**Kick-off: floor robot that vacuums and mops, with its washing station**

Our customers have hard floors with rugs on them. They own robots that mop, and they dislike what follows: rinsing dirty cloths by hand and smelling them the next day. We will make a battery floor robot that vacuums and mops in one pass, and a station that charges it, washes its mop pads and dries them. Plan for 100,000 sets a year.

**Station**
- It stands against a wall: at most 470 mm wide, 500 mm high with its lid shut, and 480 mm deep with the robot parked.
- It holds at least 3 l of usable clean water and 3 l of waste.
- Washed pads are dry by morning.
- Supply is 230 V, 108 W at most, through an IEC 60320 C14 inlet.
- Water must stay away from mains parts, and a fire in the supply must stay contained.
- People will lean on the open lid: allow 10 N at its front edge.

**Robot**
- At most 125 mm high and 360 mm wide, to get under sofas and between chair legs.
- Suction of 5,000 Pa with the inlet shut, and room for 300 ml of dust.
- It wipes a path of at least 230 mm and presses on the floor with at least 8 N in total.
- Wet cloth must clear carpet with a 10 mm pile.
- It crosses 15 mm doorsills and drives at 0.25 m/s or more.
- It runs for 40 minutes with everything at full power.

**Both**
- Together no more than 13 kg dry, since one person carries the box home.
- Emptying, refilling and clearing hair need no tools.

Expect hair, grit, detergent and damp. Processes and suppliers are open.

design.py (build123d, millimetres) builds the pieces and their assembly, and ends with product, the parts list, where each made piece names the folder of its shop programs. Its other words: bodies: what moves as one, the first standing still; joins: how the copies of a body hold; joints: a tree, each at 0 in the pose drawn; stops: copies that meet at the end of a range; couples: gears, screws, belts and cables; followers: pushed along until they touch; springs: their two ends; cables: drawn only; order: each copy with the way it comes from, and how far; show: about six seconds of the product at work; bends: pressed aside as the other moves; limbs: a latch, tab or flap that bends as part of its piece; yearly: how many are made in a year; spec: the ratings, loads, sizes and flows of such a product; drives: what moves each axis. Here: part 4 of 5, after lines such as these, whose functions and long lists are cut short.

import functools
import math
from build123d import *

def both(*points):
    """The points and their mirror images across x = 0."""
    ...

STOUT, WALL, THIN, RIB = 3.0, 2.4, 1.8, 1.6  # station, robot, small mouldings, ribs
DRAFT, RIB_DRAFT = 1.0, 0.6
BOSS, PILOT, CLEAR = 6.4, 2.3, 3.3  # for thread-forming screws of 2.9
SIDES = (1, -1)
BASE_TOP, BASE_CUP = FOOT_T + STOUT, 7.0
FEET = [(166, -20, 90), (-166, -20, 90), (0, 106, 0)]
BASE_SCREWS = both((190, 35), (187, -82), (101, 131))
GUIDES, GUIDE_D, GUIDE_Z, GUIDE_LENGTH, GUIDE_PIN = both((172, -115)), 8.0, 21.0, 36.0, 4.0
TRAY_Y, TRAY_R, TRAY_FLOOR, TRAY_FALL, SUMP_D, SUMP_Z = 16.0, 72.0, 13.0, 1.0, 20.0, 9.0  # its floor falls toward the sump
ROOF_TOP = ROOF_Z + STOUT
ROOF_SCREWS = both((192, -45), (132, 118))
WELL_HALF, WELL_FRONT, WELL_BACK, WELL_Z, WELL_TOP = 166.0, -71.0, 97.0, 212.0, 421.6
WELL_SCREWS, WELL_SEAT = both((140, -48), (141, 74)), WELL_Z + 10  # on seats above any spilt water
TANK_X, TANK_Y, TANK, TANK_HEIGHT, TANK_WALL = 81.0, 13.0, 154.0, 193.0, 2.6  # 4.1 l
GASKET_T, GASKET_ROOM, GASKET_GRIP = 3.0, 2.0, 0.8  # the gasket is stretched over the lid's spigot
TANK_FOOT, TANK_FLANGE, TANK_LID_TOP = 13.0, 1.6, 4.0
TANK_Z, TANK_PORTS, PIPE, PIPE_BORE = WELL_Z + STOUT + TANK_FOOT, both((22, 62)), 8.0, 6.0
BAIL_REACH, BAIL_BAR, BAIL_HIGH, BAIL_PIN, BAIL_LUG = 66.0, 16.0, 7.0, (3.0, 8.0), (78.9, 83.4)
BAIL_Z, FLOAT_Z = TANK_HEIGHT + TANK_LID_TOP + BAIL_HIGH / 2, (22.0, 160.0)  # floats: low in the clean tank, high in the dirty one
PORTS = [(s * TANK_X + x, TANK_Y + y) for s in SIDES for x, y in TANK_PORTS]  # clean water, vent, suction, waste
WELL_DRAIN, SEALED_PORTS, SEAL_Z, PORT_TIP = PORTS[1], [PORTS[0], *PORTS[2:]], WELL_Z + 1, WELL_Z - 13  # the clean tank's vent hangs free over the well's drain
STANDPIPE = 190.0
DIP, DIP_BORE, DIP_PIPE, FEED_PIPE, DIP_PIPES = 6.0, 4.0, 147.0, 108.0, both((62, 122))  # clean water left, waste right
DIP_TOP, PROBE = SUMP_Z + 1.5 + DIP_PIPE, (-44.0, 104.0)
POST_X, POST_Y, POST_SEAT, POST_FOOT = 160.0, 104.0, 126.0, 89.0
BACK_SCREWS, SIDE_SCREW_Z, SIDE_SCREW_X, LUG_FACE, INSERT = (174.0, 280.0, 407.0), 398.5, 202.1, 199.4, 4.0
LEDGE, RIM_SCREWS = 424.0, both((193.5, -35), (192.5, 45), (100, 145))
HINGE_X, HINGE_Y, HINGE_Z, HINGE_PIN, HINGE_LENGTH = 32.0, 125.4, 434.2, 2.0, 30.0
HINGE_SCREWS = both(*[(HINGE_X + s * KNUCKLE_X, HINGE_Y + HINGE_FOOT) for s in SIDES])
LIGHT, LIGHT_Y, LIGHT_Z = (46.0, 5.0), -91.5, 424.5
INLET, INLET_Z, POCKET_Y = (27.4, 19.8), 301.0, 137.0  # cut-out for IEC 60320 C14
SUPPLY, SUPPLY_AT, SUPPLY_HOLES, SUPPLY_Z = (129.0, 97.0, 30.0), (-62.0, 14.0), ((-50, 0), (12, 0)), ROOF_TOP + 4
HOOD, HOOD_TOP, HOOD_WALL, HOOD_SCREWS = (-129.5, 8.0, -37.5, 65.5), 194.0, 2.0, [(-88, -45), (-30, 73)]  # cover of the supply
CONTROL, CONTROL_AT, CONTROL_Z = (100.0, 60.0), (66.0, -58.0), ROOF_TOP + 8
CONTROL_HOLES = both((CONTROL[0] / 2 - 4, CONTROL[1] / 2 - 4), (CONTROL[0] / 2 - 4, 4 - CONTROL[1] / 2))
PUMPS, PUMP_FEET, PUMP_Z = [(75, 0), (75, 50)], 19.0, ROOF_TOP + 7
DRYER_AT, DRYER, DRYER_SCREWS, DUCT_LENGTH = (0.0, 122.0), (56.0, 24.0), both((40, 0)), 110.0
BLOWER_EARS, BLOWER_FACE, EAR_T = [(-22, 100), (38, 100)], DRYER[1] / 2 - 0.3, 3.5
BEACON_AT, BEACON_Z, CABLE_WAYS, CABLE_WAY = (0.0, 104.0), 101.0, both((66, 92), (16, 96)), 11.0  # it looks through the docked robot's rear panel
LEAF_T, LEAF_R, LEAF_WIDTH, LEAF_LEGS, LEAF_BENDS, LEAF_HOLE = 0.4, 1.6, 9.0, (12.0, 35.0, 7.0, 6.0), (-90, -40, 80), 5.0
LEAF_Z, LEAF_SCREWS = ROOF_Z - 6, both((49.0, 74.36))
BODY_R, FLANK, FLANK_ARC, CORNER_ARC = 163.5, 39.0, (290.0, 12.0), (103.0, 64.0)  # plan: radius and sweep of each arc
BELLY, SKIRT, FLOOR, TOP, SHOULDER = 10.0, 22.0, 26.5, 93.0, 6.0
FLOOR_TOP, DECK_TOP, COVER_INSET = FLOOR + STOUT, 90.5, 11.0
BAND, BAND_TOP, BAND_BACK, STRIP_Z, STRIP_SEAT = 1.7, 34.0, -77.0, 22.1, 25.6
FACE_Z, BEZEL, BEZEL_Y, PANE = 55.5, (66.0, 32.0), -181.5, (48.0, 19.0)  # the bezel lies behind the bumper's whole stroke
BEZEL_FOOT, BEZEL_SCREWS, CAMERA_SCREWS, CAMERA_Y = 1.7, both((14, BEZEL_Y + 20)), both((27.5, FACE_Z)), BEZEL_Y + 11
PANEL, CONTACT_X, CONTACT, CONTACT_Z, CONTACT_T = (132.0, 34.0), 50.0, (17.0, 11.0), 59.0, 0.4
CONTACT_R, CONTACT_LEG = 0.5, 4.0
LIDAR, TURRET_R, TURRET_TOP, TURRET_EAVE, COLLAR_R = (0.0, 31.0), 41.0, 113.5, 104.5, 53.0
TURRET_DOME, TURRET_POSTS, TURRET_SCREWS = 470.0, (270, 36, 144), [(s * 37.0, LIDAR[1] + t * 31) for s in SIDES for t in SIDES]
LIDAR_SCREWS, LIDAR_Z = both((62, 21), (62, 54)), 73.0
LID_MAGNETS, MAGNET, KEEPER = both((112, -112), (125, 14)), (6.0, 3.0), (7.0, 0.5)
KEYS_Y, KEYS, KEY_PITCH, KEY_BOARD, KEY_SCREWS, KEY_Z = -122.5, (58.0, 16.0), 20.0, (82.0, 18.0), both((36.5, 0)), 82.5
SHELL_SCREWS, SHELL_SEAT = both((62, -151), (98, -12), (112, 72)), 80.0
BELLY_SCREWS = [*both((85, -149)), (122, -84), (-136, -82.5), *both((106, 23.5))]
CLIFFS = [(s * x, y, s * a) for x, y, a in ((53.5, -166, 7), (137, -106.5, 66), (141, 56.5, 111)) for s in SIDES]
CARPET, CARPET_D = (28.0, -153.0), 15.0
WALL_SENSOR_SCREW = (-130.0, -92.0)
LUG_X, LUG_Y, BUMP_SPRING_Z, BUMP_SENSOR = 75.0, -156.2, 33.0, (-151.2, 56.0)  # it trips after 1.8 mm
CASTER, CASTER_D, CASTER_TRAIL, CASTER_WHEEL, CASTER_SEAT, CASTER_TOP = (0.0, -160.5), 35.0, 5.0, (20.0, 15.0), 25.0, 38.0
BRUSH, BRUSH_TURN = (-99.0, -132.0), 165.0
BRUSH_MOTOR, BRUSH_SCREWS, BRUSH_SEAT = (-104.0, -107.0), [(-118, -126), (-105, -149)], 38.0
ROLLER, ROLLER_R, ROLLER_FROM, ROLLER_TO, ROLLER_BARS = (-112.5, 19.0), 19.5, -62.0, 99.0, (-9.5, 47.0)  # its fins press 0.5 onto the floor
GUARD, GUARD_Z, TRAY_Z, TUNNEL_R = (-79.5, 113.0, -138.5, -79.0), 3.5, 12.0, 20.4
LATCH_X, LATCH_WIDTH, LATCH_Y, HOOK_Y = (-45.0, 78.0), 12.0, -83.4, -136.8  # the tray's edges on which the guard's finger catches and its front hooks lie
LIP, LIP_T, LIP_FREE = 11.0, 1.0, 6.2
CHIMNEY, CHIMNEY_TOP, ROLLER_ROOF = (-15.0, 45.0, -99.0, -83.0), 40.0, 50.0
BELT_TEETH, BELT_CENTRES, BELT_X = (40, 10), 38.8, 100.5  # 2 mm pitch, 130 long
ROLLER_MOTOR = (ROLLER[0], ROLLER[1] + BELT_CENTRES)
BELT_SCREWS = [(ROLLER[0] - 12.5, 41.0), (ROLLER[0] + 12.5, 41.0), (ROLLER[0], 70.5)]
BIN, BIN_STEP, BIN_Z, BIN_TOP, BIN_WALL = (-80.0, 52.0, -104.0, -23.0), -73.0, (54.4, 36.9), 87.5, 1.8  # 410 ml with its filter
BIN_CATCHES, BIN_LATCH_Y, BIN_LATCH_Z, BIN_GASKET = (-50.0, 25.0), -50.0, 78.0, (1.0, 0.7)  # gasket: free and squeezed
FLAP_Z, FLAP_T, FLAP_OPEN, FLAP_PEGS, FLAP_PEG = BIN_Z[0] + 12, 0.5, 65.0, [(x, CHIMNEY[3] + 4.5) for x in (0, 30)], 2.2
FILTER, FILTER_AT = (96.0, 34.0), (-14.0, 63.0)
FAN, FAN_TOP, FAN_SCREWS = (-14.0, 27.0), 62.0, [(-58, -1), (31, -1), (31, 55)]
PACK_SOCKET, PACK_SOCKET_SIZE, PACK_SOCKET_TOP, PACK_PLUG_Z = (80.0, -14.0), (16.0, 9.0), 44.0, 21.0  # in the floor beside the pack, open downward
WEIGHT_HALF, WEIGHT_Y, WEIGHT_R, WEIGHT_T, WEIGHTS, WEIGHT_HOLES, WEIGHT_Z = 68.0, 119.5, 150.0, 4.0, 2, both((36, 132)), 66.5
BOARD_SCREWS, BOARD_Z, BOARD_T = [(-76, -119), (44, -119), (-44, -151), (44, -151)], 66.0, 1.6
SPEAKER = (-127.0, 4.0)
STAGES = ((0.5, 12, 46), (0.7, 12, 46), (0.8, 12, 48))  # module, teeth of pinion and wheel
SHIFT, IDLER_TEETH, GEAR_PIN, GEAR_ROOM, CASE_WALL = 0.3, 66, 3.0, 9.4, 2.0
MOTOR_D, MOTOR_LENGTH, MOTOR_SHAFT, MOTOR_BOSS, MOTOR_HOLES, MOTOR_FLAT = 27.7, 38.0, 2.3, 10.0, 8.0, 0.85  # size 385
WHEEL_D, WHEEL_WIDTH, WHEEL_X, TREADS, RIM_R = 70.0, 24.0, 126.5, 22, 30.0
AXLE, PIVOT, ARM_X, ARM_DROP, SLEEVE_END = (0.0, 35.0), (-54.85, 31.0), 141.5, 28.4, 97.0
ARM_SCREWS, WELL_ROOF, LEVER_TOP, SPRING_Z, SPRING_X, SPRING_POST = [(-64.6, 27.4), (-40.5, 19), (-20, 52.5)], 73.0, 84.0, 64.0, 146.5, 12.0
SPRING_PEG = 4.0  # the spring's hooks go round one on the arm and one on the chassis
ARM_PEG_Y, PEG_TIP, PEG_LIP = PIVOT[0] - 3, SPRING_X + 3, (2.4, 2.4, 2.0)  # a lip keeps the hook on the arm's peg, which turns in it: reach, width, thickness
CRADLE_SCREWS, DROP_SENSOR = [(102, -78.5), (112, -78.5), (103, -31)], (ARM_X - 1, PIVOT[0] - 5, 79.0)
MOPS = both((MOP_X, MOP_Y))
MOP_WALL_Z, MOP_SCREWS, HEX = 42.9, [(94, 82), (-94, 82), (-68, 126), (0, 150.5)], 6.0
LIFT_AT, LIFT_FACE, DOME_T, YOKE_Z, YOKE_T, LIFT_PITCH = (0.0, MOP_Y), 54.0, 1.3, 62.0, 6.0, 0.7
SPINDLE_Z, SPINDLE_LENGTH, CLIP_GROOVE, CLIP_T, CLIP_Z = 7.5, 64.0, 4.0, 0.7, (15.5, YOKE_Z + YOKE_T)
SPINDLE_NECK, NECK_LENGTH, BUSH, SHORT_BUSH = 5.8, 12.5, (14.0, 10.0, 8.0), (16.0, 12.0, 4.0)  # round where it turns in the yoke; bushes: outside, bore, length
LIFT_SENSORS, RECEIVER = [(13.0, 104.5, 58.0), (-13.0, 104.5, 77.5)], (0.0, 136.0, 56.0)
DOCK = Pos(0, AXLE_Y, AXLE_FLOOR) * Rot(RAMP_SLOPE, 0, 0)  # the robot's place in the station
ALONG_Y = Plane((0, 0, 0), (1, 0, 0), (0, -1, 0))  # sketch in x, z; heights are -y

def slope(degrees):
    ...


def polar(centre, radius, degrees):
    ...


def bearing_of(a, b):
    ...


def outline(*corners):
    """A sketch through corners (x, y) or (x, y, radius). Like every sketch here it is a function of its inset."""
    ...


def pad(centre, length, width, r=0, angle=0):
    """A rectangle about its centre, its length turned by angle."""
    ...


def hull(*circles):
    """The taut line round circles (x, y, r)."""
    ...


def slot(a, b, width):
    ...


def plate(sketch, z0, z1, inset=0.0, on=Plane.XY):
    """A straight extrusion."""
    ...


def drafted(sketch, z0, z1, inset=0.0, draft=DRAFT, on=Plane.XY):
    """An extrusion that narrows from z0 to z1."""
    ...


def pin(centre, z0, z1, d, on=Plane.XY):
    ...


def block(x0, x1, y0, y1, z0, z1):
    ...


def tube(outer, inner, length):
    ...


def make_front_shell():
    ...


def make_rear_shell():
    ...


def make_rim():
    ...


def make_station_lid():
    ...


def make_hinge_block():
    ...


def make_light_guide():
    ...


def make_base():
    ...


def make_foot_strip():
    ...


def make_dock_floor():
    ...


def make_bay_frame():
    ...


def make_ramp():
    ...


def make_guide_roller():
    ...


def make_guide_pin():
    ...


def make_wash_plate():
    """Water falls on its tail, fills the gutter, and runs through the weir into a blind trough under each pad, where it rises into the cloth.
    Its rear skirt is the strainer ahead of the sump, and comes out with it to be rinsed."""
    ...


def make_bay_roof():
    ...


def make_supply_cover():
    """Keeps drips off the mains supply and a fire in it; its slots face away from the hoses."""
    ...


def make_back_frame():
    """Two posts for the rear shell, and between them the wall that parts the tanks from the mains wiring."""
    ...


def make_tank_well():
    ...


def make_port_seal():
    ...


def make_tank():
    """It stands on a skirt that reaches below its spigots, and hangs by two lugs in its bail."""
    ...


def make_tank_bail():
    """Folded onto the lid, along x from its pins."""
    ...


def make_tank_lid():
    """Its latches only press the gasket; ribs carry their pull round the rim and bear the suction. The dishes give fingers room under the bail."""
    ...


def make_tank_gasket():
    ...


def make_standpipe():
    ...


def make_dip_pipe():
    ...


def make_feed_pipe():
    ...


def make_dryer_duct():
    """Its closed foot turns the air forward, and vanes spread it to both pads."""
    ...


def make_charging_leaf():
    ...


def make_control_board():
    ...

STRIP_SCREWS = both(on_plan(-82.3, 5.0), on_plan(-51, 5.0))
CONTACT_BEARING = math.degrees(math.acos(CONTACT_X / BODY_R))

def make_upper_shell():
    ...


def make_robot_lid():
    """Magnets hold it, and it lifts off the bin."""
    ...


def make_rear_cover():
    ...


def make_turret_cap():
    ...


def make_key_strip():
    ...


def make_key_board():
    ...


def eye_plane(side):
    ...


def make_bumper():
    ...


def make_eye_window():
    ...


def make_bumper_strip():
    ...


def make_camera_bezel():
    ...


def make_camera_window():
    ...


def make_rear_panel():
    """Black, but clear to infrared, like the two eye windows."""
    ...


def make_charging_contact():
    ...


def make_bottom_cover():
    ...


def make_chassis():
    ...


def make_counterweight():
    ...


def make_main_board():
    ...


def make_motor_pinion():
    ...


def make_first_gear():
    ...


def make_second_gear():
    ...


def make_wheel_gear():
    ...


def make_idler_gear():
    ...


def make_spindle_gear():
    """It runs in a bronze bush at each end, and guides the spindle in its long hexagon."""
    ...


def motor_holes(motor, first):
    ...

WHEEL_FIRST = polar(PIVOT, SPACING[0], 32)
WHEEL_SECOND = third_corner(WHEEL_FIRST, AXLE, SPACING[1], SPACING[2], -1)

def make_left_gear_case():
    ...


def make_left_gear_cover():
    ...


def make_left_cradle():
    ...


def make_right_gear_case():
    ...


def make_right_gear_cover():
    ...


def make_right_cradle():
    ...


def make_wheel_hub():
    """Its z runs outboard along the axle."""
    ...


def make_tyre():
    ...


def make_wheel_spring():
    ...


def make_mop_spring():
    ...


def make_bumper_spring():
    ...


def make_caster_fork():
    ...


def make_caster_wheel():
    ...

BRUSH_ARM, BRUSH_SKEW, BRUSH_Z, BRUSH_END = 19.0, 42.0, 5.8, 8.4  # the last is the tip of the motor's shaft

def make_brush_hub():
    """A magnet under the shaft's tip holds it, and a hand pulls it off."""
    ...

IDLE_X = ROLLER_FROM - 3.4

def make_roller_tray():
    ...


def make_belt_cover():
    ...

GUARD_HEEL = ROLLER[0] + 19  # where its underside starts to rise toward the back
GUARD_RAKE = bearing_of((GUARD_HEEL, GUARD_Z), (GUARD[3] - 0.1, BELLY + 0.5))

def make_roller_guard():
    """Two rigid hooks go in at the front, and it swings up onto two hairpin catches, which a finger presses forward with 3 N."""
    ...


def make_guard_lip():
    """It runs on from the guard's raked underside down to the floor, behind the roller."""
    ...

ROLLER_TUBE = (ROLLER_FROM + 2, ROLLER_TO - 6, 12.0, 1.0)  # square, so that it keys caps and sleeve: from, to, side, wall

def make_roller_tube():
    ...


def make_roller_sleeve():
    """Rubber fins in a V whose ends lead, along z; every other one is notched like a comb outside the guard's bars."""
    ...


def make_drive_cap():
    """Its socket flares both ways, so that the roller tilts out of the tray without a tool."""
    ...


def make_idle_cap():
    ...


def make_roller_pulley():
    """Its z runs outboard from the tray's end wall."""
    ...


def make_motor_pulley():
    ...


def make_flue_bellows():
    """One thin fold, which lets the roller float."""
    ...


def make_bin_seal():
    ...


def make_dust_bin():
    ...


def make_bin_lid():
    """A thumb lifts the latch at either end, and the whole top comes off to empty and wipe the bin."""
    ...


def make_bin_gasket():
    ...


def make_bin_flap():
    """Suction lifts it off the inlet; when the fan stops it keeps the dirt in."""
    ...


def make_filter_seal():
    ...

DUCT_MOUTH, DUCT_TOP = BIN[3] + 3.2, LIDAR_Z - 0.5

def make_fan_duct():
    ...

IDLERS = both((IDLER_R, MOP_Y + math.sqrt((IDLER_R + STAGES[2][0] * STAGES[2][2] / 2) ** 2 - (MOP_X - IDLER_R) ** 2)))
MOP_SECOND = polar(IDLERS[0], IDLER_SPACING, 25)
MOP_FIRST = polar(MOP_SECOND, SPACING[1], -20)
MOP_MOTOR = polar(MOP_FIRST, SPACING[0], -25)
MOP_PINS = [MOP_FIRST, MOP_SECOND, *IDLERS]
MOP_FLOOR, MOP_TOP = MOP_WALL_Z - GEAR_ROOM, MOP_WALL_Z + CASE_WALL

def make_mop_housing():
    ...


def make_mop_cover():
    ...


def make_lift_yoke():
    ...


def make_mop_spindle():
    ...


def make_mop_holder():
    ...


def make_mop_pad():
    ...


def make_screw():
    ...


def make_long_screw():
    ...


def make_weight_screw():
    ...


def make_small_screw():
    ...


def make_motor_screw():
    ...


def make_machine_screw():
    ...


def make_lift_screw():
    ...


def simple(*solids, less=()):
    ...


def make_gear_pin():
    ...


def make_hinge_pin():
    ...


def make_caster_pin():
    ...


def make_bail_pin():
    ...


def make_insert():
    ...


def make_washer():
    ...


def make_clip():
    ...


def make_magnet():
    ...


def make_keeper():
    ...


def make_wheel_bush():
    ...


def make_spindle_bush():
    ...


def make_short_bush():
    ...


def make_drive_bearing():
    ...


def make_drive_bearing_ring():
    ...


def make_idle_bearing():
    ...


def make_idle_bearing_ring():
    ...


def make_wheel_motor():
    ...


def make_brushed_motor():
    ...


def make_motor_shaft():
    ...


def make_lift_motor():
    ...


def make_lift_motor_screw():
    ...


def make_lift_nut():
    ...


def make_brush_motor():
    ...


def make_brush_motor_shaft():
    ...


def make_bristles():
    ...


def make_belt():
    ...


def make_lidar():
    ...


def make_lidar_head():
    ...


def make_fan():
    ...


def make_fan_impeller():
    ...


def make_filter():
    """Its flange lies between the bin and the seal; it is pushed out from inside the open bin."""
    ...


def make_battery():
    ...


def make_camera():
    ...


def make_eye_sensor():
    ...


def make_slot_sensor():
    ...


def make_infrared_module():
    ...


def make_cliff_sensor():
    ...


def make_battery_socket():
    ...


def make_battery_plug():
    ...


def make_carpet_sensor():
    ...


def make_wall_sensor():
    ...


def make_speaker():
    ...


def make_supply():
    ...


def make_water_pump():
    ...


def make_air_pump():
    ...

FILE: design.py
def make_dryer_fan():
    half = BLOWER_FACE
    ears = [plate(slot(p, (8 + (p[0] - 8) * 0.85, p[1] - 4.5), 8), half - EAR_T, half, on=ALONG_Y) - pin(p, 0, 20, CLEAR, ALONG_Y) for p in BLOWER_EARS]
    return simple(drafted(pad((0, 0), DRYER[0] - 0.4, DRYER[1] - 0.4, 1), 30, 18, 0.15, RIB_DRAFT), plate(hull((8, 70, 37), (-24, 33, 3), (24, 33, 3)), -half, half, on=ALONG_Y), *ears,
                  less=[pin((8, 70), -half - 1, half - 2, 66, ALONG_Y) - (pin((8, 70), -half - 2, -half + 2, 70, ALONG_Y) - pin((8, 70), -20, 0, 48, ALONG_Y)) - pin((8, 70), -6, 20, 30, ALONG_Y), block(-20, 22, -9, 9, 17, 52)])


def make_heater():
    return simple(plate(pad((0, 0), DRYER[0] - 1.2, DRYER[1] - 1.2, 1), 2, 18), less=[block(x - 1.2, x + 1.2, -8.5, 8.5, 0, 20) for x in range(-22, 23, 4)])


def make_inlet():
    blades = [block(x - 1, x + 1, y - 2, y + 2, -15, -1) for x, y in ((-7, -2), (0, 2), (7, -2))]
    snaps = [plate(outline((s * (INLET[0] / 2 - 0.5), -STOUT - 0.1), (s * (INLET[0] / 2 + 0.6), -STOUT - 0.1), (s * (INLET[0] / 2 - 0.5), -10)), -4, 4, on=ALONG_Y) for s in SIDES]
    return simple(plate(pad((0, 0), *INLET, 1), -22, 0, 0.1), *snaps, plate(pad((0, 0), 31, 23, 2), 0, 2.5), less=[plate(pad((0, 0), 24, 16, 2), -14, 3).cut(*blades)])


def make_tank_valve():
    return simple(tube(PIPE, 4, 22.4), tube(12, 4, 5).moved(Pos(0, 0, 22.4)))


def make_float_valve():
    cap = plate(hull((0, 0, 6), (0, -16, 9)), 0, 7)
    return simple(tube(12, PIPE + 0.1, 8).moved(Pos(0, 0, -8)), cap, pin((0, -16), -26, 0, 18),
                  less=[plate(slot((0, 0), (0, -16), 5), 1.5, 5.5), pin((0, 0), -1, 3, 5), pin((0, -16), -1, 3, 5), pin((0, -16), -24, -0.5, 15), block(-10, 10, -18, -14, -22, -4)])


def make_tank_float():
    return simple(block(-10, 10, 0, 14, -15, 15), less=[block(-7, 7, 10, 15, z - 2, z + 2) for z in (-10, 0, 10)])


def make_tank_sensor():
    return simple(block(-9, 9, -4, 0, -7, 7))


def make_level_probe():
    return simple(block(-6, 6, -4, 4, 0, 6), block(-14, -5, -4, 4, 0, 2), *[pin((s * 2.5, 0), TRAY_FLOOR + 6 - ROOF_TOP, 1, 2) for s in SIDES], less=[pin((-10, 0), -1, 3, CLEAR)])


def make_status_lamp():
    return simple(plate(pad((0, 0), LIGHT[0] - 1, LIGHT[1] - 0.6, 0.8), -1.2, 0))


# ---------------------------------------------------------------- places
UP, DOWN, FRONT, BACK, LEFT, RIGHT = (0, 0, 1), (0, 0, -1), (0, -1, 0), (0, 1, 0), (1, 0, 0), (-1, 0, 0)


def facing(point, way):
    """A place whose z points this way."""
    return Plane(point, (0, 1, 0) if way[0] else (1, 0, 0), way).location


def heads(points, z, way=UP, frame=DOCK):
    return [frame * facing((*p[:2], z), way) for p in points]


def spun(frame, centre, turn=0.0, z=0.0):
    return frame * Pos(*centre, z) * Rot(0, 0, turn)


def in_mesh(a, a_turn, a_teeth, b, b_teeth):
    """How far gear b is turned to mesh with gear a."""
    line = bearing_of(a, b)
    return line + 180 + ((line - a_turn) * a_teeth / 360 + 0.5) * 360 / b_teeth


def gear_train(frame, motor, first, second, last, last_turn, last_teeth):
    """Places of a motor and its three stages, from the wheel that they drive."""
    second_turn = in_mesh(last, last_turn, last_teeth, second, STAGES[2][1])
    first_turn = in_mesh(second, second_turn, STAGES[1][2], first, STAGES[1][1])
    motor_turn = in_mesh(first, first_turn, STAGES[0][2], motor, STAGES[0][1])
    return {"second": spun(frame, second, second_turn), "first": spun(frame, first, first_turn), "pinion": spun(frame, motor, motor_turn), "shaft": spun(frame, motor, motor_turn, -CASE_WALL),
            "motor": spun(frame, motor, bearing_of(motor, first) + 90, -CASE_WALL), "screws": [spun(frame, p) for p in motor_holes(motor, first)]}


ARM_FRAMES = [DOCK * facing((s * ARM_X, 0, 0), (s, 0, 0)) for s in SIDES]
WHEEL_TRAINS = [gear_train(frame, *[(y, s * z) for y, z in (PIVOT, WHEEL_FIRST, WHEEL_SECOND, AXLE)], 0, STAGES[2][2]) for s, frame in zip(SIDES, ARM_FRAMES)]
AXLES = [frame * Pos(AXLE[0], s * AXLE[1]) for s, frame in zip(SIDES, ARM_FRAMES)]
MOP_FRAME = DOCK * facing((0, 0, MOP_WALL_Z), DOWN)
MOP_CHAIN = [((x, -y), count) for (x, y), count in ((MOPS[0], STAGES[2][2]), (IDLERS[0], IDLER_TEETH), (IDLERS[1], IDLER_TEETH), (MOPS[1], STAGES[2][2]))]
MOP_TURNS = [15.0]
for (a, a_teeth), (b, b_teeth) in zip(MOP_CHAIN, MOP_CHAIN[1:]):
    MOP_TURNS.append(in_mesh(a, MOP_TURNS[-1], a_teeth, b, b_teeth))
MOP_TURNS[3] -= round((MOP_TURNS[3] + MOP_TURNS[0]) * STAGES[2][2] / 360) * 360 / STAGES[2][2]  # a corner of one pad meets a flat of the other
MOP_GEARS = [spun(MOP_FRAME, centre, turn) for (centre, _), turn in zip(MOP_CHAIN, MOP_TURNS)]
MOP_TRAIN = gear_train(MOP_FRAME, *[(x, -y) for x, y in (MOP_MOTOR, MOP_FIRST, MOP_SECOND, IDLERS[0])], MOP_TURNS[1], IDLER_TEETH)
SPINDLES = [spun(DOCK, p, -turn) for p, turn in zip(MOPS, MOP_TURNS[::3])]
TRAINS = [*WHEEL_TRAINS, MOP_TRAIN]
ON_ROLLER = lambda x, way=LEFT: DOCK * facing((x, *ROLLER), way)
BELT_MOTOR = DOCK * facing((BELT_X, *ROLLER_MOTOR), LEFT)
BRUSH_HUB = spun(DOCK, BRUSH, BRUSH_TURN)
FLUE = ((CHIMNEY[0] + CHIMNEY[1]) / 2, (CHIMNEY[2] + CHIMNEY[3]) / 2)
SENSORS = ([spun(DOCK, (s * LUG_X, BUMP_SENSOR[0]), -90, BUMP_SENSOR[1]) for s in SIDES] + [spun(DOCK, (s * DROP_SENSOR[0], DROP_SENSOR[1]), 90, DROP_SENSOR[2]) for s in SIDES]
           + [spun(DOCK, (x, y), -90, z) for x, y, z in LIFT_SENSORS])
CONTACT_BEARINGS = (CONTACT_BEARING, 180 - CONTACT_BEARING)
LEAVES = [spun(Pos(), p, a, LEAF_Z - LEAF_T) * Pos(-LEAF_HOLE, 0) for p, a in zip(LEAF_SCREWS, CONTACT_BEARINGS)]
TANKS = [Pos(s * TANK_X, TANK_Y, TANK_Z) for s in SIDES]
BAILS = [spun(t, (0, 0), 90 - s * 90, BAIL_Z) for s, t in zip(SIDES, TANKS)]
FLOATS = [t * Pos(0, TANK_WALL - TANK / 2 + (TANK_HEIGHT - z) * slope(RIB_DRAFT), z) * Rot(RIB_DRAFT, 0, 0) for t, z in zip(TANKS, FLOAT_Z)]
TANK_SENSORS = [(s * TANK_X, WELL_FRONT - STOUT + (WELL_TOP - z) * slope(DRAFT), z) for s, z in zip(SIDES, (TANK_Z + FLOAT_Z[0] + 6, TANK_Z + FLOAT_Z[1] - 6))]  # a float at its sensor says that the tank is in and fit to wash
EYES = [eye_plane(s).offset(-2.6).location for s in SIDES]
PORT_Z = TANK_Z - TANK_FOOT + 0.6
FIXED = Pos()


def shifted(points, by):
    return [(x + by[0], y + by[1]) for x, y in points]


SCREWS = {  # piece: what they hold, and where their heads bear
    "Screw": {
        "hubs": [axle * facing((0, 0, WHEEL_X - ARM_X - 3.6), DOWN) for axle in AXLES],
        "cradles": heads(both(*CRADLE_SCREWS), FLOOR - WALL, DOWN),
        "lidar": heads(LIDAR_SCREWS, LIDAR_Z + 2.4),
        "caster": heads([CASTER], CASTER_TOP + 1.1),
        "brush motor": heads(BRUSH_SCREWS, BRUSH_SEAT + 2),
        "bezel": heads(BEZEL_SCREWS, FACE_Z - BEZEL[1] / 2 + BEZEL_FOOT),
        "wall sensor": heads([WALL_SENSOR_SCREW], FACE_Z - BEZEL[1] / 2 + 2),
        "main board": heads(BOARD_SCREWS, BOARD_Z + BOARD_T),
        "upper shell": heads(SHELL_SCREWS, SHELL_SEAT - WALL, DOWN),
        "belly": heads(BELLY_SCREWS, FLOOR - 2.2, DOWN),
        "base": heads(BASE_SCREWS, BASE_CUP - STOUT, DOWN, FIXED),
        "roof": heads(ROOF_SCREWS, ROOF_TOP, UP, FIXED),
        "leaves": heads(LEAF_SCREWS, LEAF_Z - LEAF_T, DOWN, FIXED),
        "beacon": heads([BEACON_AT], BEACON_Z - 1.6, DOWN, FIXED),
        "supply cover": heads(HOOD_SCREWS, ROOF_TOP + WALL, UP, FIXED),
        "control": heads(shifted(CONTROL_HOLES, CONTROL_AT), CONTROL_Z + BOARD_T, UP, FIXED),
        "pumps": heads([(x, y + s * PUMP_FEET) for x, y in PUMPS for s in SIDES], PUMP_Z + 2, UP, FIXED),
        "dryer": heads(shifted(DRYER_SCREWS, DRYER_AT), ROOF_TOP + STOUT, UP, FIXED),
        "probe": heads([(PROBE[0] - 10, PROBE[1])], ROOF_TOP + 2, UP, FIXED),
        "dryer fan": [facing((x, DRYER_AT[1] - BLOWER_FACE + EAR_T, ROOF_TOP + z), BACK) for x, z in BLOWER_EARS],
        "posts": heads(both((POST_X, POST_FOOT)), ROOF_TOP + STOUT, UP, FIXED),
        "rim": heads(RIM_SCREWS, WELL_TOP - STOUT, DOWN, FIXED),
        "well": heads(WELL_SCREWS, WELL_SEAT + STOUT, UP, FIXED),
        "rear shell": [facing((s * POST_X, POST_SEAT + STOUT, z), BACK) for s in SIDES for z in BACK_SCREWS],
    },
    "Long screw": {
        "mop drive": heads(MOP_SCREWS, MOP_TOP),
        "fan": heads(FAN_SCREWS, FAN_TOP + 2),
        "hinges": heads(HINGE_SCREWS, WELL_TOP - STOUT, DOWN, FIXED),
    },
    "Weight screw": {"weight": heads(WEIGHT_HOLES, WEIGHT_Z + WEIGHTS * WEIGHT_T)},
    "Small screw": {
        **{f"{name} gear cover": [DOCK * facing((s * (ARM_X + GEAR_ROOM + 1), y, z), (s, 0, 0)) for y, z in ARM_SCREWS] for name, s in (("left", 1), ("right", -1))},
        "belt cover": [DOCK * facing((BELT_X + 12.4, y, z), LEFT) for y, z in BELT_SCREWS],
        "sensors": [place * Pos(-10, 0, 1.6) for place in SENSORS],
        "receiver": heads([RECEIVER], RECEIVER[2] + 1.6),
        "camera": [DOCK * facing((x, CAMERA_Y + 1.6, z), BACK) for x, z in CAMERA_SCREWS],
        "key board": heads(shifted(KEY_SCREWS, (0, KEYS_Y)), KEY_Z, DOWN),
        "turret": heads(TURRET_SCREWS, 84.2, DOWN),
        "strip": heads(STRIP_SCREWS, STRIP_SEAT, DOWN),
    },
    "Motor screw": {
        **{name: train["screws"] for name, train in zip(("left motor", "right motor", "mop motor"), TRAINS)},
        "roller motor": [BELT_MOTOR * Pos(s * MOTOR_HOLES, 0, 2) for s in SIDES],
    },
    "Lift screw": {"lift motor": heads(shifted(both((4.5, 0)), LIFT_AT), LIFT_FACE + DOME_T)},
    "Machine screw": {
        "supply": heads(shifted(SUPPLY_HOLES, SUPPLY_AT), SUPPLY_Z - STOUT, DOWN, FIXED),
        "front shell": [facing((s * SIDE_SCREW_X, 0, SIDE_SCREW_Z), (s, 0, 0)) for s in SIDES],
    },
}


def copies(piece, places):
    return [place * piece for place in places]


def screwed(name, piece):
    return copies(piece, [place for places in SCREWS[name].values() for place in places])


def screws(job):
    """Names of the screws that do this job."""
    for name, jobs in SCREWS.items():
        count = 0
        for key, places in jobs.items():
            if key == job:
                return [f"{name}-{count + k + 1}" for k in range(len(places))]
            count += len(places)
    raise KeyError(job)


if __name__ == "__main__":
    assembly = Compound(children=[
        make_base(),  # Base-1
        *copies(make_foot_strip(), [spun(FIXED, (x, y), a) for x, y, a in FEET]),  # Foot strip
        make_dock_floor(),  # Dock floor-1
        make_ramp(),  # Ramp-1
        make_bay_frame(),  # Bay frame-1
        make_bay_roof(),  # Bay roof-1
        make_wash_plate(),  # Wash plate-1
        *copies(make_guide_roller(), [Pos(*p, GUIDE_Z) for p in GUIDES]),  # Guide roller
        *copies(make_guide_pin(), [Pos(*p, GUIDE_Z + GUIDE_LENGTH + 0.2) for p in GUIDES]),  # Guide pin
        make_back_frame(),  # Back frame-1
        make_tank_well(),  # Tank well-1
        make_front_shell(),  # Front shell-1
        make_rear_shell(),  # Rear shell-1
        make_rim(),  # Rim-1
        *copies(make_insert(), [facing((s * LUG_FACE, 0, SIDE_SCREW_Z), (s, 0, 0)) for s in SIDES]),  # Insert
        make_station_lid(),  # Station lid-1
        *copies(make_hinge_block(), [Pos(s * HINGE_X, HINGE_Y, LEDGE) for s in SIDES]),  # Hinge block
        *copies(make_hinge_pin(), [facing((s * HINGE_X, HINGE_Y, HINGE_Z), (s, 0, 0)) for s in SIDES]),  # Hinge pin
        Pos(0, LIGHT_Y, LIGHT_Z) * make_light_guide(),  # Light guide-1
        Pos(0, LIGHT_Y, LIGHT_Z) * make_status_lamp(),  # Status lamp-1
        *copies(make_tank(), TANKS),  # Tank
        *copies(make_tank_lid(), [t * Pos(0, 0, TANK_HEIGHT) for t in TANKS]),  # Tank lid
        *copies(make_tank_gasket(), [t * Pos(0, 0, TANK_HEIGHT + GASKET_ROOM - GASKET_T) for t in TANKS]),  # Tank gasket
        *copies(make_tank_bail(), BAILS),  # Tank bail
        *copies(make_bail_pin(), [t * facing((0, s * BAIL_LUG[0], BAIL_Z), (0, s, 0)) for t in TANKS for s in SIDES]),  # Bail pin
        *copies(make_tank_float(), FLOATS),  # Tank float
        *copies(make_tank_sensor(), [Pos(*p) * Rot(DRAFT, 0, 0) for p in TANK_SENSORS]),  # Tank sensor
        *copies(make_port_seal(), [Pos(*p, SEAL_Z) for p in SEALED_PORTS]),  # Port seal
        Pos(*PORTS[0], PORT_Z) * make_tank_valve(),  # Tank valve-1
        Pos(*PORTS[1], PORT_Z) * make_tank_valve(),  # Vent valve-1
        *copies(make_standpipe(), [Pos(*p, PORT_Z) for p in PORTS[2:]]),  # Standpipe
        Pos(*PORTS[2], PORT_Z + STANDPIPE) * make_float_valve(),  # Float valve-1
        Pos(*DIP_PIPES[0], DIP_TOP - FEED_PIPE) * make_feed_pipe(),  # Feed pipe-1
        Pos(*DIP_PIPES[1], DIP_TOP - DIP_PIPE) * make_dip_pipe(),  # Dip pipe-1
        Pos(*PROBE, ROOF_TOP) * make_level_probe(),  # Level probe-1
        Pos(*PUMPS[0], PUMP_Z) * make_water_pump(),  # Water pump-1
        Pos(*PUMPS[1], PUMP_Z) * make_air_pump(),  # Air pump-1
        Pos(*DRYER_AT, ROOF_TOP) * make_dryer_duct(),  # Dryer duct-1
        Pos(*DRYER_AT, ROOF_TOP) * make_heater(),  # Heater-1
        Pos(*DRYER_AT, ROOF_TOP) * make_dryer_fan(),  # Dryer fan-1
        Pos(*SUPPLY_AT, SUPPLY_Z) * make_supply(),  # Power supply-1
        make_supply_cover(),  # Supply cover-1
        Pos(*CONTROL_AT, CONTROL_Z) * make_control_board(),  # Control board-1
        facing((0, POCKET_Y, INLET_Z), BACK) * make_inlet(),  # Mains inlet-1
        facing((*BEACON_AT, BEACON_Z), DOWN) * make_infrared_module(),  # Beacon-1
        *copies(make_charging_leaf(), LEAVES),  # Charging leaf
        DOCK * make_chassis(),  # Chassis-1
        DOCK * make_bottom_cover(),  # Bottom cover-1
        DOCK * make_upper_shell(),  # Upper shell-1
        DOCK * make_robot_lid(),  # Robot lid-1
        DOCK * make_rear_cover(),  # Rear cover-1
        DOCK * make_turret_cap(),  # Turret cap-1
        DOCK * Pos(0, KEYS_Y, KEY_Z + BOARD_T) * make_key_strip(),  # Key strip-1
        DOCK * Pos(0, KEYS_Y, KEY_Z) * make_key_board(),  # Key board-1
        DOCK * make_bumper(),  # Bumper-1
        DOCK * make_bumper_strip(),  # Bumper strip-1
        *copies(make_eye_window(), [DOCK, DOCK * Pos(0, 0, 2 * FACE_Z) * Rot(0, 180, 0)]),  # Eye window
        *copies(make_eye_sensor(), [DOCK * place for place in EYES]),  # Eye sensor
        *copies(make_bumper_spring(), [DOCK * facing((s * LUG_X, LUG_Y, BUMP_SPRING_Z), BACK) for s in SIDES]),  # Bumper spring
        DOCK * make_camera_bezel(),  # Camera bezel-1
        DOCK * facing((0, BEZEL_Y + 1.4, FACE_Z), FRONT) * make_camera_window(),  # Camera window-1
        DOCK * make_camera(),  # Camera-1
        DOCK * make_rear_panel(),  # Rear panel-1
        *copies(make_charging_contact(), [spun(DOCK, (0, 0), a, CONTACT_Z - CONTACT[1] / 2) * Pos(BODY_R - 0.3 - CONTACT_LEG - CONTACT_R - CONTACT_T, 0) for a in CONTACT_BEARINGS]),  # Charging contact
        DOCK * make_left_gear_case(),  # Left gear case-1
        DOCK * make_right_gear_case(),  # Right gear case-1
        DOCK * make_left_gear_cover(),  # Left gear cover-1
        DOCK * make_right_gear_cover(),  # Right gear cover-1
        DOCK * make_left_cradle(),  # Left cradle-1
        DOCK * make_right_cradle(),  # Right cradle-1
        *copies(make_wheel_motor(), [t["motor"] for t in WHEEL_TRAINS]),  # Wheel motor
        *copies(make_motor_shaft(), [t["shaft"] for t in WHEEL_TRAINS]),  # Wheel motor shaft
        *copies(make_motor_pinion(), [t["pinion"] for t in TRAINS]),  # Motor pinion
        *copies(make_first_gear(), [t["first"] for t in TRAINS]),  # First gear
        *copies(make_second_gear(), [t["second"] for t in TRAINS]),  # Second gear
        *copies(make_gear_pin(), [t[k] * Pos(0, 0, -1.1) for t in WHEEL_TRAINS for k in ("first", "second")] + [DOCK * Pos(*p, MOP_FLOOR - 1.1) for p in MOP_PINS]),  # Gear pin
        *copies(make_wheel_gear(), AXLES),  # Wheel gear
        *copies(make_wheel_bush(), [a * Pos(0, 0, -10) for a in AXLES]),  # Wheel bush
        *copies(make_wheel_hub(), [a * Pos(0, 0, WHEEL_X - ARM_X) for a in AXLES]),  # Wheel hub
        *copies(make_tyre(), [a * Pos(0, 0, WHEEL_X - ARM_X) for a in AXLES]),  # Tyre
        *copies(make_wheel_spring(), [DOCK * facing((s * SPRING_X, ARM_PEG_Y - SPRING_PEG / 2, SPRING_Z), BACK) for s in SIDES]),  # Wheel spring
        DOCK * Pos(*CASTER) * make_caster_fork(),  # Caster fork-1
        DOCK * facing((0, CASTER[1] + CASTER_TRAIL, CASTER_WHEEL[0] / 2), LEFT) * make_caster_wheel(),  # Caster wheel-1
        DOCK * facing((-12, CASTER[1] + CASTER_TRAIL, CASTER_WHEEL[0] / 2), LEFT) * make_caster_pin(),  # Caster pin-1
        DOCK * Pos(*CASTER, CASTER_TOP + 0.3) * make_washer(),  # Caster washer-1
        DOCK * make_brush_motor(),  # Brush motor-1
        BRUSH_HUB * make_brush_motor_shaft(),  # Brush motor shaft-1
        BRUSH_HUB * make_brush_hub(),  # Brush hub-1
        *copies(make_bristles(), [spun(BRUSH_HUB, polar((0, 0), BRUSH_ARM, a), a + BRUSH_SKEW) for a in (0, 120, 240)]),  # Bristles
        DOCK * make_roller_tray(),  # Roller tray-1
        DOCK * make_belt_cover(),  # Belt cover-1
        DOCK * make_roller_guard(),  # Roller guard-1
        DOCK * Pos(0, GUARD_HEEL, GUARD_Z) * Rot(GUARD_RAKE, 0, 0) * Pos(0, 0, -LIP_T) * make_guard_lip(),  # Guard lip-1
        ON_ROLLER(ROLLER_TUBE[0]) * make_roller_tube(),  # Roller tube-1
        ON_ROLLER(ROLLER_TUBE[0]) * make_roller_sleeve(),  # Roller sleeve-1
        ON_ROLLER(ROLLER_TUBE[1]) * make_drive_cap(),  # Drive cap-1
        ON_ROLLER(ROLLER_TUBE[0], RIGHT) * make_idle_cap(),  # Idle cap-1

        ON_ROLLER(BELT_X + 1.2) * make_drive_bearing(),  # Drive bearing-1
        ON_ROLLER(BELT_X + 1.2) * make_drive_bearing_ring(),  # Drive bearing ring-1
        ON_ROLLER(IDLE_X, RIGHT) * make_idle_bearing(),  # Idle bearing-1
        ON_ROLLER(IDLE_X, RIGHT) * make_idle_bearing_ring(),  # Idle bearing ring-1
        ON_ROLLER(BELT_X) * make_roller_pulley(),  # Roller pulley-1
        BELT_MOTOR * make_motor_pulley(),  # Motor pulley-1
        ON_ROLLER(BELT_X + 3.5) * make_belt(),  # Belt-1
        BELT_MOTOR * make_brushed_motor(),  # Roller motor-1
        BELT_MOTOR * make_motor_shaft(),  # Roller motor shaft-1
        DOCK * Pos(*FLUE, CHIMNEY_TOP) * make_flue_bellows(),  # Flue bellows-1
        DOCK * Pos(*FLUE, ROLLER_ROOF + WALL) * make_bin_seal(),  # Bin seal-1
        DOCK * make_dust_bin(),  # Dust bin-1
        DOCK * make_bin_lid(),  # Bin lid-1
        DOCK * Pos(0, 0, BIN_TOP + BIN_GASKET[1] - BIN_GASKET[0]) * make_bin_gasket(),  # Bin gasket-1
        DOCK * Pos(0, 0, FLAP_Z) * make_bin_flap(),  # Bin flap-1
        DOCK * facing((FILTER_AT[0], BIN[3] - 10.18, FILTER_AT[1]), BACK) * make_filter(),  # Filter-1
        DOCK * facing((FILTER_AT[0], DUCT_MOUTH, FILTER_AT[1]), FRONT) * make_filter_seal(),  # Filter seal-1
        DOCK * make_fan_duct(),  # Fan duct-1
        DOCK * make_fan(),  # Fan-1
        DOCK * Pos(*FAN) * make_fan_impeller(),  # Fan impeller-1
        DOCK * make_mop_housing(),  # Mop housing-1
        DOCK * make_mop_cover(),  # Mop cover-1
        MOP_TRAIN["motor"] * make_brushed_motor(),  # Mop motor-1
        MOP_TRAIN["shaft"] * make_motor_shaft(),  # Mop motor shaft-1
        *copies(make_idler_gear(), MOP_GEARS[1:3]),  # Idler gear
        *copies(make_spindle_gear(), MOP_GEARS[::3]),  # Spindle gear
        *copies(make_spindle_bush(), heads(MOPS, MOP_TOP)),  # Spindle bush
        *copies(make_short_bush(), heads(MOPS, MOP_FLOOR - SHORT_BUSH[2])),  # Short bush
        *copies(make_mop_spindle(), [p * Pos(0, 0, SPINDLE_Z) for p in SPINDLES]),  # Mop spindle
        *copies(make_clip(), [DOCK * Pos(*p, z) * Rot(0, 0, 90) for p in MOPS for z in CLIP_Z]),  # Clip
        *copies(make_mop_spring(), [p * Pos(0, 0, CLIP_Z[0] + CLIP_T) for p in SPINDLES]),  # Mop spring
        *copies(make_mop_holder(), SPINDLES),  # Mop holder
        *copies(make_magnet(), [p * Pos(0, 0, SPINDLE_Z - MAGNET[1]) for p in SPINDLES] + heads(LID_MAGNETS, DECK_TOP - MAGNET[1]) + [BRUSH_HUB * Pos(0, 0, BRUSH_END - MAGNET[1])]),  # Magnet
        *copies(make_keeper(), heads(LID_MAGNETS, DECK_TOP)),  # Keeper
        *copies(make_mop_pad(), SPINDLES),  # Mop pad
        DOCK * make_lift_yoke(),  # Lift yoke-1
        DOCK * Pos(*LIFT_AT, YOKE_Z) * make_lift_nut(),  # Lift nut-1
        DOCK * Pos(*LIFT_AT, LIFT_FACE) * make_lift_motor(),  # Lift motor-1
        DOCK * Pos(*LIFT_AT, LIFT_FACE) * make_lift_motor_screw(),  # Lift motor screw-1
        DOCK * make_lidar(),  # Lidar-1
        DOCK * Pos(*LIDAR) * make_lidar_head(),  # Lidar head-1
        DOCK * make_battery(),  # Battery-1
        spun(DOCK, PACK_SOCKET, 90) * make_battery_socket(),  # Battery socket-1
        spun(DOCK, PACK_SOCKET, 90) * make_battery_plug(),  # Battery plug-1
        DOCK * Pos(0, 0, BOARD_Z) * make_main_board(),  # Main board-1
        *copies(make_counterweight(), [DOCK * Pos(0, 0, WEIGHT_Z + k * WEIGHT_T) for k in range(WEIGHTS)]),  # Counterweight
        DOCK * facing((*SPEAKER, WELL_ROOF + WALL + 5), DOWN) * make_speaker(),  # Speaker-1
        *copies(make_cliff_sensor(), [spun(DOCK, (x, y), a) for x, y, a in CLIFFS]),  # Cliff sensor
        DOCK * Pos(*CARPET) * make_carpet_sensor(),  # Carpet sensor-1
        DOCK * make_wall_sensor(),  # Wall sensor-1
        *copies(make_slot_sensor(), SENSORS),  # Slot sensor
        DOCK * Pos(*RECEIVER) * make_infrared_module(),  # Docking receiver-1
        *screwed("Screw", make_screw()),  # Screw
        *screwed("Long screw", make_long_screw()),  # Long screw
        *screwed("Weight screw", make_weight_screw()),  # Weight screw
        *screwed("Small screw", make_small_screw()),  # Small screw
        *screwed("Motor screw", make_motor_screw()),  # Motor screw
        *screwed("Lift screw", make_lift_screw()),  # Lift screw
        *screwed("Machine screw", make_machine_screw()),  # Machine screw
    ])


# ---------------------------------------------------------------- product
GRAPHITE, SLATE, BLACK, GLOSS = "#46474b plastic", "#37383b plastic", "#1d1d1f plastic", "#0b0b0d plastic"
CHARCOAL, WHITE, FOAM = "#2a2b2d plastic", "#e6e3d8 plastic", "#262626 rubber"
MADE = {  # material and finish: pieces
    ("ABS", GRAPHITE): ("Front shell",),
    ("ABS V0", GRAPHITE): ("Rear shell",),  # it holds the mains inlet
    ("ABS", SLATE): ("Rim", "Station lid", "Upper shell", "Robot lid", "Rear cover", "Turret cap", "Bumper"),
    ("ABS", CHARCOAL): ("Bumper strip", "Bottom cover", "Roller guard", "Wash plate", "Mop holder", "Tank bail"),
    ("ABS", BLACK): ("Base", "Dock floor", "Ramp", "Bay frame", "Tank well", "Chassis", "Camera bezel", "Wheel hub", "Roller tray", "Belt cover", "Fan duct"),
    ("ABS V0", BLACK): ("Bay roof", "Back frame", "Supply cover"),
    ("PC", GLOSS): ("Eye window", "Rear panel"),
    ("PC", "clear"): ("Camera window", "Dust bin", "Bin lid"),
    ("PC", "#1f7fe0 plastic"): ("Light guide",),
    ("ABS", "#b9c2c8 plastic"): ("Tank",),
    ("PP", CHARCOAL): ("Tank lid",),
    ("PVC", "#8d9296 plastic"): ("Standpipe", "Feed pipe", "Dip pipe"),
    ("PA6-GF30", BLACK): ("Left gear case", "Right gear case", "Left gear cover", "Right gear cover", "Mop housing", "Mop cover", "Lift yoke"),
    ("PBT-GF30 V0", BLACK): ("Dryer duct",),
    ("PA6", WHITE): ("First gear", "Wheel gear", "Idler gear"),
    ("PA6", BLACK): ("Caster fork", "Brush hub"),
    ("acetal (POM)", WHITE): ("Motor pinion", "Second gear", "Spindle gear", "Roller pulley", "Motor pulley"),
    ("acetal (POM)", CHARCOAL): ("Guide roller", "Hinge block", "Left cradle", "Right cradle", "Caster wheel", "Drive cap", "Idle cap"),
    ("TPE", "#1b1b1b rubber"): ("Tyre",),
    ("rubber NR", "#1b1b1b rubber"): ("Roller sleeve",),
    ("rubber EPDM", "#1b1b1b rubber"): ("Foot strip", "Guard lip", "Flue bellows", "Bin flap"),
    ("silicone", "#2f3033 rubber"): ("Key strip", "Port seal"),  # the key strip is translucent under its paint, and its lit signs are lasered free
    ("foam", FOAM): ("Tank gasket", "Bin seal", "Bin gasket", "Filter seal"),
    ("felt", "#8f939c felt"): ("Mop pad",),
    ("aluminium 6063-T6", "aluminium"): ("Roller tube",),
    ("stainless steel 304", "stainless steel"): ("Guide pin", "Mop spring"),
    ("stainless steel 430", "stainless steel"): ("Mop spindle",),
    ("spring steel", "steel"): ("Wheel spring", "Bumper spring"),
    ("steel DC01", "zinc steel"): ("Counterweight",),
    ("brass C260", "nickel"): ("Charging contact",),
    ("phosphor bronze", "nickel"): ("Charging leaf",),
    ("FR4", "green plastic"): ("Main board", "Key board", "Control board"),
}


def tapped(d, pitch, points, z0, z1, male=False):
    return [{"male": male, "d": d, "pitch": pitch, "from": [*p, z0], "to": [*p, z1]} for p in points]


def unit(name, grams, finish=BLACK, **more):
    return {"bought": name, "grams": grams, "finish": finish, **more}


MOTOR_THREADS = tapped(2.5, 0.45, both((MOTOR_HOLES, 0)), 0, -4)
WHEEL_MOTOR = "brushed DC motor 385 with Hall encoder, 14.4 V 8 W, 4800 rpm, 8 mN m"
ROLLER_DRIVE = "brushed DC motor 385, 14.4 V 14 W, 5200 rpm, 16 mN m"
MOP_DRIVE = "brushed DC motor 385, 14.4 V 16 W, 10600 rpm, 10 mN m"
LIFT_DRIVE = "micro gear motor N20 with M4 lead screw, 12 V 2 W, 690 rpm, 15 mN m"
BRUSH_DRIVE = "side brush gear motor 40:1, 14.4 V 2 W, 200 rpm, 0.05 N m"
LIDAR_UNIT = "triangulating lidar with its motor, 5 V 2 W, 300 rpm"
BLOWER = "brushless fan motor with volute and driver, 14.4 V 36 W, 20000 rpm at full flow, 31000 rpm at 5500 Pa"
DRIVE_BEARING, IDLE_BEARING = "sealed ball bearing 686-2RS, 6 x 13 x 5", "sealed ball bearing 684-2RS, 4 x 9 x 4"
BOUGHT = {
    "Screw": {"bought": "TAPPING 2.9x9.5"}, "Long screw": {"bought": "TAPPING 2.9x13"}, "Weight screw": {"bought": "TAPPING 2.9x16"}, "Small screw": {"bought": "TAPPING 2.2x6.5"},
    "Motor screw": {"bought": "ISO7045 M2.5x5"}, "Machine screw": {"bought": "ISO7045 M3x6"}, "Lift screw": {"bought": "ISO7045 M1.6x3"},  # each with a thread-locking patch
    "Gear pin": {"bought": "ISO2338 3x12"}, "Clip": {"bought": "DIN6799 4", "material": "stainless spring steel 301", "finish": "stainless steel"}, "Magnet": {"bought": "MAGNET 6x3"}, "Keeper": {"bought": "ISO7089 M3"}, "Insert": {"bought": "INSERT M3x3"},
    "Hinge pin": unit("grooved pin ISO 8742 2 x 30, stainless", 0.7, "stainless steel", material="stainless steel 303"),
    "Caster pin": unit("grooved pin ISO 8741 3 x 24, stainless", 1.3, "stainless steel", material="stainless steel 303"),
    "Caster washer": unit("large washer ISO 7093 M3", 0.3, "zinc steel", material="steel"),
    "Bail pin": unit("grooved pin ISO 8741 3 x 8, stainless", 0.4, "stainless steel", material="stainless steel 303"),
    **{name: unit("sintered bronze bush 10 x 14 x 8", 4, "bronze", material="sintered bronze") for name in ("Wheel bush", "Spindle bush")},
    "Short bush": unit("sintered bronze bush 12 x 16 x 4", 2.3, "bronze", material="sintered bronze"),
    "Drive bearing": unit(DRIVE_BEARING, 1.8, "steel"), "Drive bearing ring": unit(DRIVE_BEARING, 0.9, "steel"),
    "Idle bearing": unit(IDLE_BEARING, 0.7, "steel"), "Idle bearing ring": unit(IDLE_BEARING, 0.3, "steel"),
    "Wheel motor": unit(WHEEL_MOTOR, 86, "zinc steel", threads=MOTOR_THREADS), "Wheel motor shaft": unit(WHEEL_MOTOR, 1.3, "steel"),
    "Roller motor": unit(ROLLER_DRIVE, 76, "zinc steel", threads=MOTOR_THREADS), "Roller motor shaft": unit(ROLLER_DRIVE, 1.3, "steel"),
    "Mop motor": unit(MOP_DRIVE, 76, "zinc steel", threads=MOTOR_THREADS), "Mop motor shaft": unit(MOP_DRIVE, 1.3, "steel"),
    "Lift motor": unit(LIFT_DRIVE, 9, "brass", threads=tapped(1.6, 0.35, both((4.5, 0)), 0, -2.2)),
    "Lift motor screw": unit(LIFT_DRIVE, 3, "steel", threads=tapped(4, LIFT_PITCH, [(0, 0)], 1, 25, True)),
    "Lift nut": unit("flanged brass nut M4, knurled, 6 x 6", 1, "brass", material="brass", threads=tapped(4, LIFT_PITCH, [(0, 0)], -0.8, 6)),
    "Brush motor": unit(BRUSH_DRIVE, 58), "Brush motor shaft": unit(BRUSH_DRIVE, 4, "steel"),
    "Bristles": unit("tuft of nylon bristles, 70 long", 0.6, material="PA6", flexible=True),
    "Belt": unit("timing belt round-tooth 2 mm, 6 wide, endless, 130 long, 65 teeth", 1.2, "black rubber", material="rubber"),
    "Lidar": unit(LIDAR_UNIT, 135), "Lidar head": unit(LIDAR_UNIT, 55, GLOSS),
    "Fan": unit(BLOWER, 175), "Fan impeller": unit(BLOWER, 30, WHITE),
    "Filter": unit("pleated filter cassette E11 with mesh and flanged rubber rim, 96 x 34 x 10", 12, WHITE),
    "Battery": unit("lithium-ion pack 14.4 V 5200 mAh, 4S2P 18650, with protection board and thermistor", 420, "#2a62c9 plastic"),
    "Battery socket": unit("keyed panel socket, 2 x 4 poles at 3 mm, 5 A each, with snaps", 3, WHITE), "Battery plug": unit("keyed plug with latch, 2 x 4 poles at 3 mm, 5 A each", 2, WHITE),
    "Eye sensor": unit("infrared module, beacon receiver 38 kHz and proximity emitter, 3.3 V", 2),
    "Camera": unit("camera and time-of-flight module with lamp, vision processor and Wi-Fi, 5 V 3 W", 40, "#3b3f47 plastic"),
    "Speaker": unit("voice speaker in a plastic frame, 28 across, 8 ohm 1 W", 6),
    "Cliff sensor": unit("infrared cliff sensor 3.3 V", 4, GLOSS), "Carpet sensor": unit("ultrasonic floor sensor 300 kHz, 3.3 V", 6),
    "Wall sensor": unit("infrared wall distance sensor 3.3 V", 8, GLOSS), "Slot sensor": unit("slotted optical switch 3.3 V, 4 mm gap", 1),
    "Docking receiver": unit("infrared module, twin receiver 38 kHz and emitter, 3.3 V", 2), "Beacon": unit("infrared module, twin emitter 940 nm and receiver, 5 V", 2),
    "Power supply": unit("enclosed power supply 24 V 108 W, 4.5 A, 129 x 97 x 30, with fuse", 340, "zinc steel", threads=tapped(3, 0.5, SUPPLY_HOLES, 0, 5)),
    "Water pump": unit("peristaltic water pump 24 V 5 W, 0.2 l/min, on a rubber foot", 110),  # its rollers pinch the tube shut at rest, so that the tank can't siphon
    "Air pump": unit("diaphragm vacuum pump 24 V 8 W, 5 l/min, with relief at 10 kPa, on a rubber foot", 95),
    "Dryer fan": unit("radial fan 75 x 24 with two ears, 24 V 3 W", 70), "Heater": unit("PTC air heater 24 V 40 W with thermistor, thermostat and thermal fuse", 35, "aluminium"),
    "Mains inlet": unit("three-pole mains inlet to IEC 60320 C14, 250 V 10 A, with snaps", 11),
    "Tank valve": unit("spring check valve with 8 mm spigot", 2, WHITE), "Vent valve": unit("duckbill air inlet valve with 8 mm spigot", 1, WHITE),
    "Float valve": unit("float shut-off valve for an 8 mm pipe", 7, WHITE), "Level probe": unit("two-pin water probe, stainless, 3.3 V", 8),
    "Tank float": unit("magnet float in an ABS cage, 20 x 14 x 30", 7, WHITE), "Tank sensor": unit("Hall switch module 3.3 V, 2 mT", 1),
    "Status lamp": unit("LED strip, blue, 5 V 0.3 W", 1, WHITE),
}
PIECES = {name: {"folder": name.lower().replace(" ", "_"), "material": material, "finish": finish} for (material, finish), names in MADE.items() for name in names} | BOUGHT
PIECES["Charging leaf"]["flexible"] = PIECES["Flue bellows"]["flexible"] = True


def numbered(name, *numbers):
    return [f"{name}-{k}" for k in numbers]


def one(*names):
    return [f"{name}-1" for name in names]


def docked(point):
    return [round(v, 3) for v in (DOCK * Pos(*point)).position]


def tilted(way):
    return [round(v, 5) for v in (DOCK * Pos(*way)).position - DOCK.position]


def put(names, way=None, travel=60, turn=tilted):
    names = [names] if isinstance(names, str) else names
    return {"put": names} | ({"from": list(turn(way)), "travel": travel} if way else {})


def set_in(names, way=None, travel=60):
    return put(names, way, travel, tuple)


def group(name, *steps):
    return {"group": name, "steps": list(steps)}


def wheel_module(k, side):
    out, inward, name = (side, 0, 0), (-side, 0, 0), ("Left", "Right")[k - 1]
    return [group(f"{name} wheel", put(f"Wheel hub-{k}"), put(f"Tyre-{k}", inward, 30)),
            group(f"{name} wheel module", put(f"{name} gear case-1"), put(f"Wheel bush-{k}", inward, 15), put([f"Wheel motor-{k}", f"Wheel motor shaft-{k}"], inward, 60),
                  put(screws(f"{name.lower()} motor"), out, 20), put(f"Motor pinion-{k}", out, 20), put(numbered("Gear pin", 2 * k - 1, 2 * k), out, 20), put(f"Wheel gear-{k}", out, 35),
                  put(f"First gear-{k}", out, 20), put(f"Second gear-{k}", out, 20), put(f"{name} gear cover-1", out, 10), put(screws(f"{name.lower()} gear cover"), out, 12),
                  put(f"@{name} wheel", inward, 60), put(screws("hubs")[k - 1], inward, 30)),
            put(f"@{name} wheel module", DOWN, 90), put(f"{name} cradle-1", DOWN, 30)]


ROBOT_ORDER = [
    put("Chassis-1"), put(numbered("Wheel spring", 1, 2), DOWN), *wheel_module(1, 1), *wheel_module(2, -1), put(screws("cradles"), DOWN, 25),
    group("mop cover", put("Mop cover-1"), put(numbered("Spindle bush", 1, 2), UP, 15), put(one("Mop motor", "Mop motor shaft"), UP), put(screws("mop motor"), DOWN, 15), put("Motor pinion-3", DOWN, 15),
          put(one("Lift motor", "Lift motor screw"), DOWN), put(screws("lift motor"), UP, 30), put(["Slot sensor-5", "Docking receiver-1"], UP, 30), put([screws("sensors")[4], *screws("receiver")], UP, 30)),
    group("yoke", put("Lift yoke-1"), put("Lift nut-1", DOWN, 12)),
    group("mop drive", put("Mop housing-1"), put(numbered("Short bush", 1, 2) + numbered("Gear pin", 5, 6, 7, 8), UP, 20), put("Second gear-3", UP, 20), put("First gear-3", UP, 20), put("Idler gear-1", UP, 20), put("Idler gear-2", UP, 20),
          put(numbered("Spindle gear", 1, 2), UP, 25), put("@mop cover", UP, 30), put("@yoke", UP, 30), put("Slot sensor-6", UP, 20), put(screws("sensors")[5], UP, 20)),
    put("@mop drive", UP), put(screws("mop drive"), UP), *[put(f"Counterweight-{k + 1}", UP, 30) for k in range(WEIGHTS)], put(screws("weight"), UP, 30),
    *[step for k in (1, 2) for step in (group(f"spindle {k}", put(f"Mop spindle-{k}"), put(f"Clip-{2 * k - 1}", FRONT, 12), put(f"Mop spring-{k}", UP)), put(f"@spindle {k}", DOWN, 70), put(f"Clip-{2 * k}", FRONT, 12))],
    put(one("Fan", "Fan impeller"), UP), put("Fan duct-1", UP), put("Filter seal-1", FRONT, 10), put(screws("fan"), UP, 30),
    group("roller", put("Roller tube-1"), put("Roller sleeve-1", LEFT, 170), put("Drive cap-1", LEFT, 15), put("Idle cap-1", RIGHT, 15), put(one("Idle bearing", "Idle bearing ring"), RIGHT, 10)),
    group("roller unit", put("Roller tray-1"), put(one("Drive bearing", "Drive bearing ring"), LEFT, 20), put(one("Roller motor", "Roller motor shaft"), RIGHT, 20), put(screws("roller motor"), LEFT, 20),
          put("@roller", DOWN, 40), put(one("Roller pulley", "Motor pulley"), LEFT, 30), put("Belt-1", LEFT, 15), put("Belt cover-1", LEFT, 10), put(screws("belt cover"), LEFT, 12), put("Flue bellows-1", UP, 15)),
    put("@roller unit", DOWN, 80),
    group("caster", put("Caster fork-1"), put("Caster wheel-1", DOWN, 25), put("Caster pin-1", LEFT, 35)), put("@caster", DOWN, 30), put("Caster washer-1", UP), put(screws("caster"), UP),
    put([*numbered("Cliff sensor", *range(1, 7)), *one("Carpet sensor", "Speaker", "Bin seal", "Battery socket")], UP, 70),
    put(one("Brush motor", "Brush motor shaft"), UP, 80), put("Wall sensor-1", UP), put(screws("brush motor") + screws("wall sensor"), UP),
    group("camera", put("Camera bezel-1"), put("Camera window-1", FRONT, 10), put("Camera-1", BACK, 25), put(screws("camera"), BACK, 20)), put("@camera", UP), put(screws("bezel"), UP),
    put(numbered("Bumper spring", 1, 2), UP), put(numbered("Slot sensor", 1, 2, 3, 4), UP, 45), put(screws("sensors")[:4], UP, 45),
    put("Main board-1", UP, 40), put(screws("main board"), UP, 40), put(one("Lidar", "Lidar head"), UP, 30), put(screws("lidar"), UP, 40),
    group("bin", put("Dust bin-1"), put("Filter-1", BACK, 15), put("Bin flap-1", UP, 30), put("Bin gasket-1", UP, 10), put("Bin lid-1", UP, 20)), put("@bin", UP, 80),
    group("top", put("Upper shell-1"), put("Rear panel-1", FRONT, 15), put(numbered("Charging contact", 1, 2), BACK, 15), put("Key strip-1", DOWN, 15), put("Key board-1", DOWN, 15),
          put(screws("key board"), DOWN, 15), put(numbered("Magnet", 3, 4, 5, 6), UP, 10), put("Rear cover-1", UP, 15), put("Turret cap-1", UP, 15), put(screws("turret"), DOWN, 15)),
    put("@top", UP, 95), put(screws("upper shell"), DOWN, 85),
    group("bumper", put("Bumper-1"), put(numbered("Eye window", 1, 2), FRONT, 15), put(numbered("Eye sensor", 1, 2), BACK, 15)), put("@bumper", FRONT, 130), put("Bumper strip-1", DOWN, 65), put(screws("strip"), DOWN, 25),
    put("Battery-1", DOWN, 40), put("Battery plug-1", DOWN, 25), put("Bottom cover-1", DOWN, 40), put(screws("belly"), DOWN, 30),
    group("guard", put("Roller guard-1"), put("Guard lip-1", DOWN, 10)),
    {"put": ["@guard"], "turn": {"at": docked((0, HOOK_Y, TRAY_Z + 2.4)), "axis": tilted(RIGHT), "angle": 14}, "path": [tilted((0, 0.7, 0)), tilted((0, 0, -25))]},
    group("side brush", put("Brush hub-1"), put(numbered("Bristles", 1, 2, 3), DOWN, 10), put("Magnet-7", DOWN, 10)), put("@side brush", DOWN, 20),
    *[step for k in (1, 2) for step in (group(f"mop {k}", put(f"Mop holder-{k}"), put(f"Magnet-{k}", UP, 20), put(f"Mop pad-{k}", DOWN, 15)), put(f"@mop {k}", DOWN, 25))],
